We supply machine builders with parts that tell a controller when a metal piece has arrived.
They want a flush M12 inductive proximity sensor with a plug at the rear, to fit the brackets and cables they already use.

1. Volume: 100,000 a year.
2. Mounting: an M12 x 1 thread, 6g, in a plain bracket hole of 12.2 to 12.7 mm, held by the customer's two lock nuts at up to 6 Nm. At least 25 mm of full thread. Nothing may be wider than the thread.
3. Length: 50 mm at most, without the cable socket.
4. Cable: a four-pole, A-coded M12 socket to IEC 61076-2-101. This means 1 mm pins on a 5 mm circle in an 8.2 mm cup, with plus on pin 1, 0 V on 3 and the output on 4. Its nut is tightened to 0.6 Nm. Plugging and unplugging take up to 25 N.
5. Detection: a mild steel plate of 12 x 12 x 1 mm at 3 mm, with the sensor mounted level in steel, at any working temperature.
6. Exchange: switching distance within 15% of nominal from unit to unit at room temperature, so that a spare needs no new bracket setting.
7. Speed: 500 switchings a second.
8. Electrical: 10 to 30 V DC and a normally open PNP output of 100 mA, losing no more than 2 V. It must survive a reversed supply and a shorted output.
9. The switching state must be visible from any side, however the sensor ends up turned.
10. Environment: -25 to 70 C, machine vibration, and IP67 with the cable fitted.
11. Our shop machines metal, moulds plastics and rubber, stamps, and assembles electronics. Suppliers cover castings, sintered parts, extrusions, wire forms, windings, plating, laser work and standard seals.

**Design reasoning**

## What the thread leaves for the sensing head

The M12 x 1 thread has a root of 10.77 mm, and everything must fit inside it. Range grows with the width of the magnetic core, so each wall around the core is kept thin:

- barrel bore at the face: 9.8 mm, leaving 0.49 mm under the thread root
- bore of the plastic cap: 8.1 mm
- ferrite pot core: 7.8 mm, with 0.15 mm of play a side.

The length adds up from the face: cap floor 0.8, core 3.8, holder 0.8, slide gap 0.4, circuit board 28.9, and 10.3 mm from the board's end to the plug's rim. That makes 45 mm.

The loads are the nuts at 6 Nm, the cable at 25 N and 0.6 Nm, and 1 m of water, which is only 0.01 MPa.

## Main choices

| Question | Chosen | Alternative, and why it loses |
|---|---|---|
| Stopping the field sideways, for level mounting | Brass barrel up to the face | Stainless barrel: at about 0.67 MHz the field enters brass 0.16 mm deep but stainless about 0.5 mm, and the nose wall is 0.35 mm |
| Circuit | One strip along the axis, parts on both sides | Round boards: the strip has 2 x 193 mm² of face. A 9.1 mm disc has 2 x 65 mm², so three discs and their links are needed |
| Plug | Insert moulded round the pins, inside the barrel's own thread | Bought plug with a threaded shell: one more metal joint to lock and seal |
| State light | Four holes in the barrel | Clear ring all round: it cuts the barrel in two, and plastic must then carry the cable's loads |
| Setting the range | Through the plug, after the resin cures | Trimming the bare board: barrel, cap and resin then shift the setting |

## A head that takes up its own length errors

The core opens toward the face and carries a wound bobbin on its post. A holder behind it has a peg for the core's bore and a socket for the board's tip. Four tapered ribs grip the 0.8 mm board, with 0.7 mm between them at the socket's floor.

The tip normally stops 0.4 mm short of that floor. As the cap goes in, its floor pushes core and holder back along the board. The core therefore always touches the cap, and length errors up to 0.4 mm either way load the solder joints with no more than the ribs' grip, estimated at 20 to 50 N and still to be tested.

## Getting light out and keeping water out

The board ends in a 3 mm tongue that carries an LED on each face down to the windows. Four 2.5 mm windows sit 11 mm from the rim. The clear insert closes them from behind and spreads the light.

Water may pass a window, so the O-ring sits further in. A 7 x 1 mm ring on a 7.4 mm spigot thins to about 0.98 mm. In a 9 mm bore it has 0.8 mm of room, which is 18% squeeze. The barrel's bore is 9.6 mm as far as the windows reach, so the ring, about 9.35 mm across, passes their edges freely.

Epoxy seals the cap and the pin roots, and holds the coil and board against vibration. It ends 5 mm behind the cup's floor, so the LEDs stay in air.

## Carrying the cable's loads

Plugging pushes the insert's flange onto the barrel's end: 25 N on 11 mm² is 2.2 MPa. For unplugging and twist, the barrel is staked into the insert at four places between the windows. Each dimple reaches 0.35 mm in and gives about 0.5 mm² against pull, so 25 N / 2 mm² = 12.5 MPa.

The pins are cranked inside the plastic. This anchors them and brings their tails alongside the board, two on each face.

## Pieces and processes at 100,000 a year

| Piece | Material | Process | What it asks of the shape |
|---|---|---|---|
| Barrel | Brass CW617N, chrome finish | Turned from tube, cross-drilled, plated | Band of 10.7 mm, below the thread root, for tool run-out |
| Sensing cap | PBT-GF30 | Injection moulded | Draft in the bore |
| Plug insert | Amorphous polyamide, clear grey (the model still lists PA6, which is not clear) | Moulded round the pins, two slides | No parting line across rim or O-ring seat |
| Contact pins, 4 | Brass C260, gold finish | Bent from wire, plated | Straight ends that draw out of the mould |
| Stopper | PA6 | Injection moulded | Gate in the middle of the head |
| Core holder | PBT-GF30 | Injection moulded | Tapered socket, gate on the peg's tip |
| Pot core | MnZn ferrite | Pressed, sintered, face ground | Slots open along the pressing axis |
| Bobbin | PA6 | Injection moulded | Parted along its axis, with a sliding pin |
| Coil | Copper litz | Wound on the bobbin | Notch for the start lead |
| Circuit board | FR4, 0.8 mm | Placed and reflowed | Parts on both faces |
| Sleeve | PET | Cut from tube | Plain ends |
| Potting | Epoxy | Poured under vacuum | Open path from plug to cap |

The O-ring is bought: FKM, 7 x 1 mm. The board's components are standard packages.

## Closing the barrel with little load on the electronics

1. Mould the insert round the pins and fit the O-ring.
2. Push the holder onto the board, leaving it proud, and glue on the core.
3. Solder the board between the pin tails.
4. Wind the bobbin, glue it into the core and solder its leads.
5. Press the barrel down to the insert's flange and stake it.
6. Drop in the sleeve and press in the cap to its rim.
7. Turn the plug upward, fill through the port in the cup's floor, press in the stopper and cure.
8. Set the switching distance through the plug.

Both presses stop on the barrel's ends, so the board takes only the slip force of the holder's ribs.

## Check against the brief

| Need | Verdict |
|---|---|
| 1 Volume | Not shown yet. The processes suit 100,000 a year, but the pieces' cycle times must be worked out; the pace of soldering and filling is to be tested |
| 2 Thread, width | Met: 29.8 mm at full diameter, where 25 is asked; nothing over 12 mm |
| 2 Nuts at 6 Nm | To be tested. 6 / (0.2 x 0.012) = 2,500 N. Over the cap's seat, 15.7 mm² gives 159 MPa, with torsion on top. This needs hard-drawn tube; behind the seat it is 123 MPa |
| 3 Length | Met: 45 mm of the 50 allowed |
| 4 Interface | Met for pins (1 mm on a 5 mm circle), cup (8.2 mm) and coding (key between pins 1 and 2). The cable nut finds 2.9 mm of thread at full diameter; its hold is to be tested |
| 4 Plugging, 25 N | Met by calculation: 2.2 MPa in, 12.5 MPa out; clear polyamide yields near 60 MPa at room temperature and about 40 at 70 C |
| 4 Nut, 0.6 Nm | To be tested. If all of it reached the stakes, the plastic would see about 54 MPa; the key receives only the nut's friction on the socket, a share still to be worked out. The nut also clamps the flange with 0.6 / (0.2 x 0.012) = 250 N, or 22 MPa; creep under it at 70 C must be calculated before release |
| 5 Detection at 3 mm | To be tested. Set to 4 mm, drift is estimated at 3.7 to 4.5 mm |
| 6 Exchange | To be tested; each unit is set after curing |
| 7 Speed | To be tested; 700 Hz expected |
| 8 Electrical | To be tested, reversed supply and shorted output included; a loss of about 0.8 V is expected |
| 9 Visible state | Four windows; brightness to be tested. The two side windows see the LEDs only along the board's edge |
| 10 Temperature, vibration, IP67 | To be tested |

Trade-offs:

- The insert is 3.2 mm thick behind the side windows and may sink there; the cranked pins leave no way for a core from above. This stays open: a recess formed by the slides must be designed, or the light through a sunk wall proven.
- A potted sensor cannot be repaired and is replaced whole.
- The thin face must never serve as a mechanical stop.

design.py (build123d, millimetres) builds the pieces and their assembly, and ends with product, the parts list, where each made piece names the folder of its shop programs. Its other words: bodies: what moves as one, the first standing still; joins: how the copies of a body hold; after: joints that move first; order: each copy with the way it comes from, and how far; show: about six seconds of the product at work; stands: false if it is held, hung or bolted down; mounted: what a wall, door or bench holds; set: formed after fitting; in_place: wound, tied or threaded where it sits; yearly: how many are made in a year; spec: the ratings, loads, sizes and flows of such a product; harnesses: wires and cables with their ends, holds and runs, cut to length.

FILE: design.py
"""M12 flush inductive proximity sensor: 4 mm range, 10 to 30 V DC, 100 mA PNP output (normally open), M12 plug."""
from math import atan2, cos, degrees, radians, sin, tan

from build123d import *


UP = (Align.CENTER, Align.CENTER, Align.MIN)
length = 45
volts, load_ma = 24, 100  # the nominal supply, and what the output switches
draft_angle, edge_break, corner_r = 0.5, 0.1, 0.2
mould_play, board_play, glue_gap = 0.2, 0.3, 0.05
seat_tight = 0.02  # a light press centres cap and insert in the barrel

# Barrel; heights count from the plug's rim. Both threads are M12 x 1 - 6g (ISO 965).
thread_d, pitch = 12, 1
barrel_z, barrel_h = 0.4, 44.7
plug_seat_d, plug_seat_to = 9.6, 13  # wider than the O-ring until it is past the windows
seal_bore, seal_lead_in = 9, 0.8
throat_d, ledge_z = 8.5, 16.5  # the tube's own bore backs the O-ring and seats the sleeve
bore_d, seat_d, seat_depth = 9.5, 9.8, 6
lip_d, lip_h, nose_h = 10.5, 1.1, 0.5
band_d, band_from, band_to = 10.7, 5.4, 13
windows = 4  # with a stake between each two
window_d, window_z = 2.5, 11
stake_z, stake_angle = 11.3, 45
dish_r, dish_depth = 2.5, 0.35
punch_r, punch_depth = 0.8, 0.5

# Sensing cap
cap_d, cap_rim = 10.3, length - barrel_h
cap_h, cap_floor, cap_bore, cap_land = 6, 0.8, 8.1, 2.8
funnel_d, funnel_l = 9, 0.7  # gathers the core

# Plug: M12 male, A-coded (IEC 61076-2-101)
flange_d = 10.7  # the insert stops with it on the barrel's end
cup_d, cup_depth, cup_lead_in = 8.2, 9, 0.3
key_w, key_tip, key_z = 1.4, 3.1, 0.5
pin_d, pin_circle, pin_tip_z, pin_chamfer = 1, 5, 2.5, 0.25
pin_signs = [(1, -1), (-1, -1), (-1, 1), (1, 1)]  # pin 1 is plus, 3 is 0 V, 4 the output, 2 spare
pin_offset = pin_circle / 2 * sin(radians(45))
insert_h, body_h, neck_d = 16, 12.7, 8.9
ring_bore, ring_cord, spigot_d, gland_z, gland_w = 7, 1, 7.4, 14, 1.4
pocket_z, pocket_l, pocket_w = 10, 5.8, 1.4
well_z, resin_z = 13.5, 14  # the resin ends in the well, with room for 3% more and 2% less
port_d, stopper_d, stopper_head, stopper_tight = 1.8, 2.5, 0.4, 0.1
throat_z = gland_z + gland_w + (seal_bore - throat_d) / 2

# Sensing head
core_d, core_h, core_base = 7.8, 3.8, 0.8
skirt_bore, post_d, post_bore = 6.2, 3, 1.4
lead_slot_w, lead_slot_r = 1.8, 2.4
bobbin_d, bobbin_h, bobbin_wall, coil_d = 6, 2.8, 0.6, 5.9
lug_l = 0.5  # leaves room for the gate's vestige on its end
holder_wall, socket_h, peg_h = 0.8, 2.2, 1.6
rib_r, rib_pitch, rib_tight = 0.3, 3, 0.1
head_slide = 0.4  # the holder's free travel each way on the board's tip takes up all length errors
bobbin_bore = post_d + mould_play
coil_h, coil_bore = bobbin_h - 2 * bobbin_wall, bobbin_bore + 2 * bobbin_wall
core_z = length - cap_floor - core_h
holder_z, bobbin_z = core_z - holder_wall, core_z + core_base
coil_z = bobbin_z + bobbin_wall

# Circuit board and its sleeve; an LED faces the front and the back window, and the side windows see both
board_z = pocket_z + board_play  # a jig holds the board square and at this height as the pins are soldered
board_w, board_t, board_l = 8, 0.8, holder_z - head_slide - board_z
tongue_w, tongue_l, tip_w, tip_l, neck_r = 3, 6.1, 5, 2.5, 0.5
lead_r, lead_y, lead_pitch, lead_l = 3.3, 26, 1.3, 8.8  # the coil's leads and their holes
sleeve_d, sleeve_h, film_t = 9.3, 22, 0.1

# The board's parts by package: side, x, y and angle
FRONT, BACK = 0, 1
package_room = {"0402": (1.6, 0.7, 0.6), "0603": (2.5, 1, 0.9), "SOD-523": (2, 0.9, 0.8), "SOD-323": (2.7, 1.4, 1),
                "SOT-23": (3.6, 3, 1.8), "SC-70": (2.7, 2.2, 1.8), "SOT-363": (2.6, 2.2, 1.2), "LFCSP": (2.3, 2.1, 0.7)}
board_parts = {
    "0402": {"C1": (FRONT, -0.7, 17.1, 90), "C2": (FRONT, 1.3, 19.3, 90), "C3": (BACK, 0, 24.6, 0),
             "C4": (FRONT, -1.1, 24.1, 0), "C5": (BACK, -1.9, 22.3, 90), "C6": (BACK, 1.7, 21.8, 90),
             "C7": (FRONT, 0.2, 19.3, 90), "C8": (BACK, -2.4, 14.7, 180), "C9": (FRONT, -2.3, 17.6, 0),
             "R1": (FRONT, -0.9, 19.3, 90), "R2": (FRONT, 2.7, 22.6, 90), "R3": (FRONT, -2, 19.3, 90),
             "R4": (FRONT, 1.6, 22.6, 270), "R5": (BACK, -3, 22.3, 90), "R6": (BACK, 0.1, 18.7, 90),
             "R7": (BACK, -1, 16.7, 0), "R8": (BACK, 1.9, 14.9, 270), "R9": (BACK, 1.2, 16.7, 180),
             "R10": (FRONT, -2.9, 10.6, 90), "R11": (FRONT, 0, 5.6, 180), "R12": (BACK, -2.9, 10.6, 90),
             "R13": (BACK, 2.9, 10.6, 90), "R14": (BACK, -1.3, 10.3, 180), "R15": (BACK, 1.3, 10.3, 0),
             "R17": (FRONT, -3, 19.3, 90), "D4": (FRONT, 0, 1.3, 90), "D5": (BACK, 0, 1.3, 90)},
    "0603": {"R16": (FRONT, 0.85, 11.3, 270)},
    "SOD-523": {"D3": (BACK, -1.3, 12.4, 180), "D6": (BACK, 1.3, 12.4, 0)},
    "SOD-323": {"D1": (FRONT, 2.6, 11.2, 270), "D2": (FRONT, 1.5, 13.8, 0), "D7": (FRONT, -0.9, 11.2, 270)},
    "SOT-23": {"U1": (FRONT, 1.8, 16.6, 180)},
    "SC-70": {"U2": (BACK, 2.1, 19.1, 90), "Q3": (FRONT, 0, 7.8, 90), "Q5": (BACK, 0, 7.8, 270)},
    "SOT-363": {"Q1": (BACK, -1.9, 19.1, 90), "Q2": (FRONT, -0.9, 21.9, 90), "Q4": (FRONT, -1.8, 14.3, 0)},
    "LFCSP": {"U3": (BACK, 0, 14.7, 270)},
}

# The pins pass between the windows and are then cranked, so that their tails lie along the board's faces
crank_at, crank_r, crank_angle = window_z - pin_tip_z, 2, 35
pad_w, pad_l, pad_y = 1.4, 2.6, 7.9
crank_side = pin_offset - (board_t + pin_d) / 2 - glue_gap  # toward the board, and as far toward its edge
crank_sin, crank_cos = sin(radians(crank_angle)), cos(radians(crank_angle))
crank_run = (crank_side / sin(radians(45)) - 2 * crank_r * (1 - crank_cos)) / crank_sin
crank_top = pin_tip_z + crank_at + 2 * crank_r * crank_sin + crank_run * crank_cos
tail_l = board_z + pad_y + pad_l / 2 - board_play - crank_top

board_place = Location((0, board_t / 2, board_z), (90, 0, 0))
pin_places = [Location((x * pin_offset, y * pin_offset, pin_tip_z), degrees(atan2(y, -x))) for x, y in pin_signs]


def stake_balls(radius, reach):
    """A ball at each stake, reaching in to this distance from the axis."""
    with BuildPart() as balls:
        with Locations((0, 0, stake_z)), PolarLocations(reach + radius, windows, stake_angle):
            Sphere(radius)
    return balls.part


def barrel_outline():
    """Radius and height of the barrel's outside, from the nose to the plug end."""
    lip, band, crest, nose_z = lip_d / 2, band_d / 2, thread_d / 2, barrel_h - nose_h
    return [(lip, barrel_h), (lip, nose_z), (crest, nose_z - crest + lip), (crest, band_to + crest - band),
            (band, band_to), (band, band_from), (crest, band_from - crest + band), (crest, lip_h + crest - lip),
            (lip, lip_h), (lip, barrel_z)]


def plug_bore_outline():
    """Radius and height of the barrel's inside, from the plug end to the throat."""
    seat, seal = plug_seat_d / 2, seal_bore / 2
    return [(seat + edge_break, barrel_z), (seat, barrel_z + 2 * edge_break), (seat, plug_seat_to),
            (seal, plug_seat_to + seal_lead_in), (seal, gland_z + gland_w), (throat_d / 2, throat_z)]


def make_barrel(staked=True):
    bore, seat, seat_z = bore_d / 2, seat_d / 2, barrel_h - seat_depth
    with BuildPart() as barrel:
        with BuildSketch(Plane.XZ):
            Polygon(*barrel_outline(), *plug_bore_outline(), (throat_d / 2, ledge_z), (bore, ledge_z),
                    (bore, seat_z - seat + bore), (seat, seat_z), (seat, barrel_h - 2 * edge_break),
                    (seat + edge_break, barrel_h), align=None)
        revolve(axis=Axis.Z)
        # LED windows
        with Locations((0, 0, window_z)), PolarLocations(0, windows):
            Cylinder(window_d / 2, thread_d / 2, rotation=(0, 90, 0), align=UP, mode=Mode.SUBTRACT)
        if staked:  # a round punch dishes the wall into the insert's pockets
            plug_seat = Cylinder(plug_seat_d / 2, plug_seat_to, align=UP, mode=Mode.PRIVATE)
            add(stake_balls(dish_r, plug_seat_d / 2 - dish_depth) & plug_seat)
            add(stake_balls(dish_r, band_d / 2 - dish_depth), mode=Mode.SUBTRACT)
            add(stake_balls(punch_r, band_d / 2 - punch_depth), mode=Mode.SUBTRACT)
    return barrel.part


def make_sensing_cap():
    """Its origin is under the rim, on the barrel's nose."""
    land, skirt, end = (seat_d + seat_tight) / 2, seat_d / 2 - glue_gap, cap_rim - cap_h
    with BuildPart() as cap:
        with BuildSketch(Plane.XZ):
            Polygon((0, end), (skirt, end), (skirt, -cap_land - 2 * edge_break), (land, -cap_land), (land, 0),
                    (cap_d / 2, 0), (cap_d / 2, cap_rim), (0, cap_rim), align=None)
        revolve(axis=Axis.Z)
        fillet(cap.edges().filter_by(GeomType.CIRCLE).sort_by(Axis.Z)[-1], corner_r)
        with BuildSketch(Plane.XY.offset(cap_rim - cap_floor)):
            Circle(cap_bore / 2)
        extrude(amount=-cap_h, taper=-draft_angle, mode=Mode.SUBTRACT)
        fillet(cap.edges(Select.LAST).sort_by(Axis.Z)[-1], corner_r)
        with Locations((0, 0, end)):
            Cone(funnel_d / 2, cap_bore / 2, funnel_l, align=UP, mode=Mode.SUBTRACT)
    return cap.part


def lead_slots():
    """Two slots through core and holder, for the coil's leads and the resin."""
    with BuildSketch() as slots:
        with PolarLocations(lead_slot_r + core_d / 2, 2, 90):
            RectangleRounded(core_d, lead_slot_w, 2 * corner_r)
    return slots.sketch


def make_pot_core(height=core_h):
    with BuildPart() as core:
        Cylinder(core_d / 2, height, align=UP)
        chamfer(core.edges().sort_by(Axis.Z)[-1], corner_r + height - core_h)
        Hole(post_bore / 2)
        extrude(lead_slots(), height, mode=Mode.SUBTRACT)
        # winding room, open to the sensing face
        with BuildSketch(Plane.XY.offset(core_base)):
            Circle(skirt_bore / 2)
            Circle(post_d / 2, mode=Mode.SUBTRACT)
        extrude(amount=height, mode=Mode.SUBTRACT)
    return core.part


def make_bobbin():
    with BuildPart() as bobbin:
        Cylinder(coil_bore / 2, bobbin_h, align=UP)
        with Locations((0, 0, 0), (0, 0, bobbin_h - bobbin_wall)):
            Cylinder(bobbin_d / 2, bobbin_wall, align=UP)
        Hole(bobbin_bore / 2)
        # a lug keys it in one slot of the core; a notch lets the start lead out into the other
        with Locations((0, bobbin_d / 2, 0)):
            Box(lead_slot_w - mould_play, 2 * lug_l, bobbin_wall, align=UP)
        with Locations((0, -bobbin_d / 2, 0)):
            Box(lead_slot_w - mould_play, bobbin_d - coil_bore, bobbin_wall, align=UP, mode=Mode.SUBTRACT)
    return bobbin.part


def make_coil():
    with BuildPart() as coil:
        Cylinder(coil_d / 2, coil_h, align=UP)
        Hole(coil_bore / 2)
    return coil.part


def make_core_holder():
    """Its origin is on the floor of the socket, which the board's tip does not reach."""
    slot_l, slot_w = tip_w + board_play, board_t + mould_play
    with BuildPart() as holder:
        with BuildSketch():
            Circle(core_d / 2)
            add(lead_slots(), mode=Mode.SUBTRACT)
        extrude(amount=holder_wall)
        # peg that centres the core
        with BuildSketch(Plane.XY.offset(holder_wall)):
            Circle((post_bore - mould_play) / 2)
        extrude(amount=peg_h, taper=2 * draft_angle)
        # socket for the board
        with BuildSketch():
            RectangleRounded(slot_l + 2 * holder_wall, slot_w + 2 * holder_wall, holder_wall)
        extrude(amount=-socket_h, taper=2 * draft_angle)
        fillet(holder.faces().filter_by(Plane.XY).sort_by(Axis.Z)[1].inner_wires().edges(), corner_r)
        with BuildSketch():
            Rectangle(slot_l, slot_w)
        extrude(amount=-socket_h, taper=-2 * draft_angle, mode=Mode.SUBTRACT)
        # tapered ribs grip the board until the resin locks it
        with BuildSketch():
            with GridLocations(rib_pitch, board_t - rib_tight + 2 * rib_r, 2, 2):
                Circle(rib_r)
        extrude(amount=-socket_h, taper=2 * draft_angle)
    return holder.part


def make_circuit_board():
    """Its origin is at the end of the tongue, which carries the LEDs down to the windows."""
    with BuildPart() as board:
        with BuildSketch() as outline:
            Rectangle(tongue_w, tongue_l, align=(Align.CENTER, Align.MIN))
            with Locations((0, tongue_l)):
                Rectangle(tip_w, board_l - tongue_l, align=(Align.CENTER, Align.MIN))
                Rectangle(board_w, board_l - tongue_l - tip_l, align=(Align.CENTER, Align.MIN))
            shoulders = outline.vertices().group_by(Axis.Y)[1:3]
            fillet([corner for row in shoulders for corner in row.sort_by(Axis.X)[1:3]], neck_r)
        extrude(amount=board_t)
    return board.part


def make_contact_pin():
    """Its origin is its tip. The crank, toward -x, also anchors it in the insert."""
    with BuildPart() as pin:
        with BuildLine(Plane.XZ):
            contact = Line((0, 0), (0, crank_at))
            bend = JernArc(contact @ 1, contact % 1, crank_r, crank_angle)
            run = PolarLine(bend @ 1, crank_run, direction=bend % 1)
            back = JernArc(run @ 1, run % 1, crank_r, -crank_angle)
            PolarLine(back @ 1, tail_l, direction=back % 1)
        with BuildSketch():
            Circle(pin_d / 2)
        sweep()
        chamfer(pin.faces().filter_by(Plane.XY).edges(), pin_chamfer)
    return pin.part


def resin_well():
    with BuildPart() as well:
        with BuildSketch(Plane.XY.offset(insert_h)):
            SlotOverall(pocket_l + mould_play, tongue_w + board_play + edge_break, rotation=90)
        extrude(amount=well_z - insert_h, taper=draft_angle)
    return well.part


def make_plug_insert():
    """The plug's body, which also closes the windows; its origin is the barrel's."""
    flange, body, neck, spigot = flange_d / 2, (plug_seat_d + seat_tight) / 2, neck_d / 2, spigot_d / 2
    mouth = cup_d / 2 + cup_depth * tan(radians(draft_angle))
    with BuildPart() as insert:
        # cup for the cable socket, flange, body, and the O-ring's spigot
        with BuildSketch(Plane.XZ) as section:
            Polygon((0, cup_depth), (cup_d / 2, cup_depth), (mouth, cup_lead_in), (mouth + cup_lead_in, 0),
                    (flange - edge_break, 0), (flange, edge_break), (flange, barrel_z), (body, barrel_z),
                    (body, body_h), (neck, body_h + body - neck), (neck, gland_z), (spigot, gland_z),
                    (spigot, insert_h - 2 * edge_break), (spigot - edge_break, insert_h), (0, insert_h), align=None)
            fillet([section.vertices().sort_by_distance(corner)[0]
                    for corner in [(cup_d / 2, cup_depth), (spigot, gland_z)]], corner_r)
        revolve(axis=Axis.Z)
        # coding key, between pins 1 and 2
        with BuildSketch(Plane.XY.offset(cup_depth)):
            with Locations((0, -key_tip - key_w)):
                SlotOverall(2 * key_w, key_w, rotation=90)
            Circle(body - edge_break, mode=Mode.INTERSECT)
        extrude(amount=key_z - cup_depth, taper=draft_angle)
        # cross pocket for the board's tongue and LEDs, under the well
        with BuildSketch(Plane.XY.offset(well_z)):
            SlotOverall(pocket_l, pocket_w, rotation=90)
            RectangleRounded(tongue_w + board_play, pocket_w, 2 * corner_r)
        extrude(amount=pocket_z - well_z, taper=draft_angle, mode=Mode.SUBTRACT)
        fillet(insert.edges().filter_by_position(Axis.Z, pocket_z - edge_break, pocket_z + edge_break), corner_r)
        add(resin_well(), mode=Mode.SUBTRACT)
        # fill port; the nozzle, and then the stopper, seat in its recess
        with Locations((0, 0, cup_depth)):
            Cylinder(port_d / 2, pocket_z - cup_depth, align=UP, mode=Mode.SUBTRACT)
            Cylinder(stopper_d / 2 + glue_gap, stopper_head, align=UP, mode=Mode.SUBTRACT)
        add(stake_balls(dish_r, plug_seat_d / 2 - dish_depth), mode=Mode.SUBTRACT)
        add([place * make_contact_pin() for place in pin_places], mode=Mode.SUBTRACT)
    return insert.part


def make_stopper():
    with BuildPart() as stopper:
        Cylinder((port_d + stopper_tight) / 2, pocket_z - cup_depth + edge_break, align=UP)
        chamfer(stopper.edges().sort_by(Axis.Z)[-1], edge_break)
        Cylinder(stopper_d / 2, stopper_head, align=UP)
    return stopper.part


def make_o_ring():
    with BuildPart() as ring:
        Torus((ring_bore + ring_cord) / 2, ring_cord / 2)
    return ring.part


def make_sleeve():
    with BuildPart() as sleeve:
        Cylinder(sleeve_d / 2, sleeve_h, align=UP)
        Hole(sleeve_d / 2 - film_t)
    return sleeve.part


def parts_room():
    """The room that the board's parts take, about the board's origin; a box each"""
    with BuildPart() as room:
        for package, places in board_parts.items():
            long, wide, high = package_room[package]
            with Locations([Location((x, y, board_t if side == FRONT else -high), angle)
                            for side, x, y, angle in places.values()]):
                Box(long, wide, high, align=UP)
    return room.part


def make_potting():
    """The resin from the well to the cap's floor, about the barrel's origin; thin films are left out"""
    cap_z = length - cap_h
    with BuildPart() as potting:
        add(resin_well())
        split(bisect_by=Plane.XY.offset(resin_z))
        with BuildSketch(Plane.XZ):  # it bonds to the barrel at both ends of the sleeve
            Polygon((0, insert_h), (throat_d / 2, insert_h), (throat_d / 2, ledge_z), (sleeve_d / 2 - film_t, ledge_z),
                    (sleeve_d / 2 - film_t, ledge_z + sleeve_h), (bore_d / 2, ledge_z + sleeve_h), (bore_d / 2, cap_z),
                    (funnel_d / 2, cap_z), (cap_bore / 2, cap_z + funnel_l), (0, cap_z + funnel_l), align=None)
        revolve(axis=Axis.Z)
        split(bisect_by=Plane.XY.offset(holder_z), keep=Keep.BOTTOM)
        with BuildSketch(Plane.XY.offset(holder_z)):
            Circle(cap_bore / 2)
            Circle(bobbin_d / 2, mode=Mode.SUBTRACT)
            add(lead_slots(), mode=Mode.INTERSECT)
        extrude(amount=holder_wall + core_h)
        add(Location((0, 0, holder_z)) * make_core_holder(), mode=Mode.SUBTRACT)
        add(Location((0, 0, bobbin_z)) * make_bobbin(), mode=Mode.SUBTRACT)
        with Locations((0, 0, holder_z - socket_h)):
            Box(tip_w + holder_wall, board_t + holder_wall, socket_h, align=UP, mode=Mode.SUBTRACT)
        add([board_place * make_circuit_board(), board_place * parts_room()], mode=Mode.SUBTRACT)
        add([place * make_contact_pin() for place in pin_places], mode=Mode.SUBTRACT)
    return potting.part


if __name__ == "__main__":
    contact_pin = make_contact_pin()
    assembly = Compound(children=[
        Location((0, 0, 0)) * make_barrel(),  # Barrel-1
        Location((0, 0, barrel_h)) * make_sensing_cap(),  # Sensing cap-1
        Location((0, 0, core_z)) * make_pot_core(),  # Pot core-1
        Location((0, 0, bobbin_z)) * make_bobbin(),  # Bobbin-1
        Location((0, 0, coil_z)) * make_coil(),  # Coil-1
        Location((0, 0, holder_z)) * make_core_holder(),  # Core holder-1
        board_place * make_circuit_board(),  # Circuit board-1
        Location((0, 0, 0)) * make_plug_insert(),  # Plug insert-1
        *[place * contact_pin for place in pin_places],  # Contact pin
        Location((0, 0, cup_depth)) * make_stopper(),  # Stopper-1
        Location((0, 0, gland_z + gland_w / 2)) * make_o_ring(),  # O-ring-1
        Location((0, 0, ledge_z)) * make_sleeve(),  # Sleeve-1
        Location((0, 0, 0)) * make_potting(),  # Potting-1
    ])

all_pins = [f"Contact pin-{n + 1}" for n in range(len(pin_signs))]
above, below, across, front = [0, 0, 1], [0, 0, -1], [1, 0, 0], [0, -1, 0]
product = {
    "name": "M12 inductive proximity sensor",
    "yearly": 100000,
    "pieces": {
        "Barrel": {"folder": "barrel", "material": "brass CW617N", "finish": "chrome", "set": True, "threads": [
            {"male": True, "d": thread_d, "pitch": pitch, "from": [0, 0, low], "to": [0, 0, high]}
            for low, high in [(lip_h, band_from), (band_to, barrel_h - nose_h)]]},
        "Sensing cap": {"folder": "sensing_cap", "material": "PBT-GF30", "finish": "#e58a4e plastic"},
        "Pot core": {"folder": "pot_core", "material": "ceramic ferrite MnZn", "finish": "dark grey ceramic"},
        "Bobbin": {"folder": "bobbin", "material": "PA6", "finish": "white plastic"},
        "Coil": {"folder": "coil", "material": "copper winding", "finish": "copper"},
        "Core holder": {"folder": "core_holder", "material": "PBT-GF30", "finish": "black plastic"},
        "Circuit board": {"folder": "circuit_board", "material": "FR4", "finish": "green plastic"},
        "Plug insert": {"folder": "plug_insert", "material": "PA6", "finish": "clear grey"},
        "Contact pin": {"folder": "contact_pin", "material": "brass C260", "finish": "gold"},
        "Stopper": {"folder": "stopper", "material": "PA6", "finish": "grey plastic"},
        # drawn at its catalogue size; it sits stretched 6% and squeezed 18%
        "O-ring": {"bought": f"ORING {ring_bore}x{ring_cord}", "material": "rubber FKM", "finish": "black rubber"},
        "Sleeve": {"folder": "sleeve", "material": "PET", "finish": "white plastic"},
        "Potting": {"folder": "potting", "material": "cast epoxy", "finish": "clear"},
    },
    "bodies": {"sensor": []},
    "joins": [
        ["Sensing cap-1", "Barrel-1", "press"],
        ["Sensing cap-1", "Barrel-1", "glue"],
        ["Plug insert-1", "Barrel-1", "press"],
        ["Barrel-1", "Plug insert-1", "stake"],
        *[["Plug insert-1", name, "overmould"] for name in all_pins],
        *[[name, "Circuit board-1", "solder"] for name in all_pins],
        ["Stopper-1", "Plug insert-1", "press"],
        ["Stopper-1", "Plug insert-1", "glue"],  # by the resin that wets the port
        ["Core holder-1", "Circuit board-1", "press"],
        ["Pot core-1", "Core holder-1", "glue"],
        ["Pot core-1", "Sensing cap-1", "glue"],
        ["Bobbin-1", "Pot core-1", "glue"],
        ["Coil-1", "Bobbin-1", "glue"],  # wound on, then soaked by the resin
        *[["Potting-1", name, "glue"]
          for name in ("Circuit board-1", "Core holder-1", "Plug insert-1", "Sleeve-1", "Sensing cap-1", "Barrel-1")],
    ],
    "harnesses": [{
        "name": "Coil leads", "after": "@winding",
        "ends": {"coil": {"on": "Coil-1", "by": "lead", "at": [0, -lead_r, coil_z + coil_h / 2],
                          "out": below, "row": across, "pitch": lead_slot_w / 3},
                 "board": {"board": "Circuit board-1", "ref": "L1", "out": front}},
        "runs": [["coil", lead_l, "board"]],
        # the winding's own 25 x 0.025 litz ends, which have enamel and no jacket
        "wires": [["TANK", "coil.1", "board.1", "AWG36 litz red", 0.01],
                  ["GND", "coil.2", "board.2", "AWG36 litz red", 0.01]],
    }],
    "order": [
        {"put": all_pins},
        {"put": ["Plug insert-1"], "from": below, "travel": 20},  # moulded round the finished pins
        {"put": ["O-ring-1"], "from": above, "travel": 10},
        {"group": "head", "steps": [{"put": ["Circuit board-1"]},
                                    {"put": ["Core holder-1"], "from": above, "travel": 5},  # left standing proud
                                    {"put": ["Pot core-1"], "from": above, "travel": 5}]},
        {"put": ["@head"], "from": above, "travel": 15},  # between the tails, which are then soldered
        {"group": "winding", "steps": [{"put": ["Bobbin-1"]}, {"put": ["Coil-1"], "in_place": "wound"}]},
        {"put": ["@winding"], "from": above, "travel": 5},
        # pressed down to the flange and staked, in a nest that takes the coding key and one window
        {"put": ["Barrel-1"], "from": above, "travel": 50},
        {"put": ["Sleeve-1"], "from": above, "travel": 35},
        {"put": ["Sensing cap-1"], "from": above, "travel": 10},  # its floor slides core and holder back into place
        {"put": ["Potting-1"], "in_place": "poured"},  # with the plug upward
        {"put": ["Stopper-1"], "from": below, "travel": 12},
        # after the cure, the range is set through the plug
    ],
    "show": [{"light": True, "seconds": 1.5}, {"light": False, "seconds": 1}] * 2 + [{"light": True, "seconds": 1}],
    "stands": False,
    "mounted": ["Barrel-1"],  # in a bracket
    "spec": {
        "size": [thread_d, thread_d, length], "grams": 16, "volts": volts, "watts": 0.2, "ip": 67, "celsius": [-25, 70],
        "mates": [["Barrel-1", "sensor M12"], ["Barrel-1", "M12 male"]],
        "loads": [{"on": "Plug insert-1", "newtons": 30, "way": above, "at": [0, 0, cup_depth]}],
    },
}
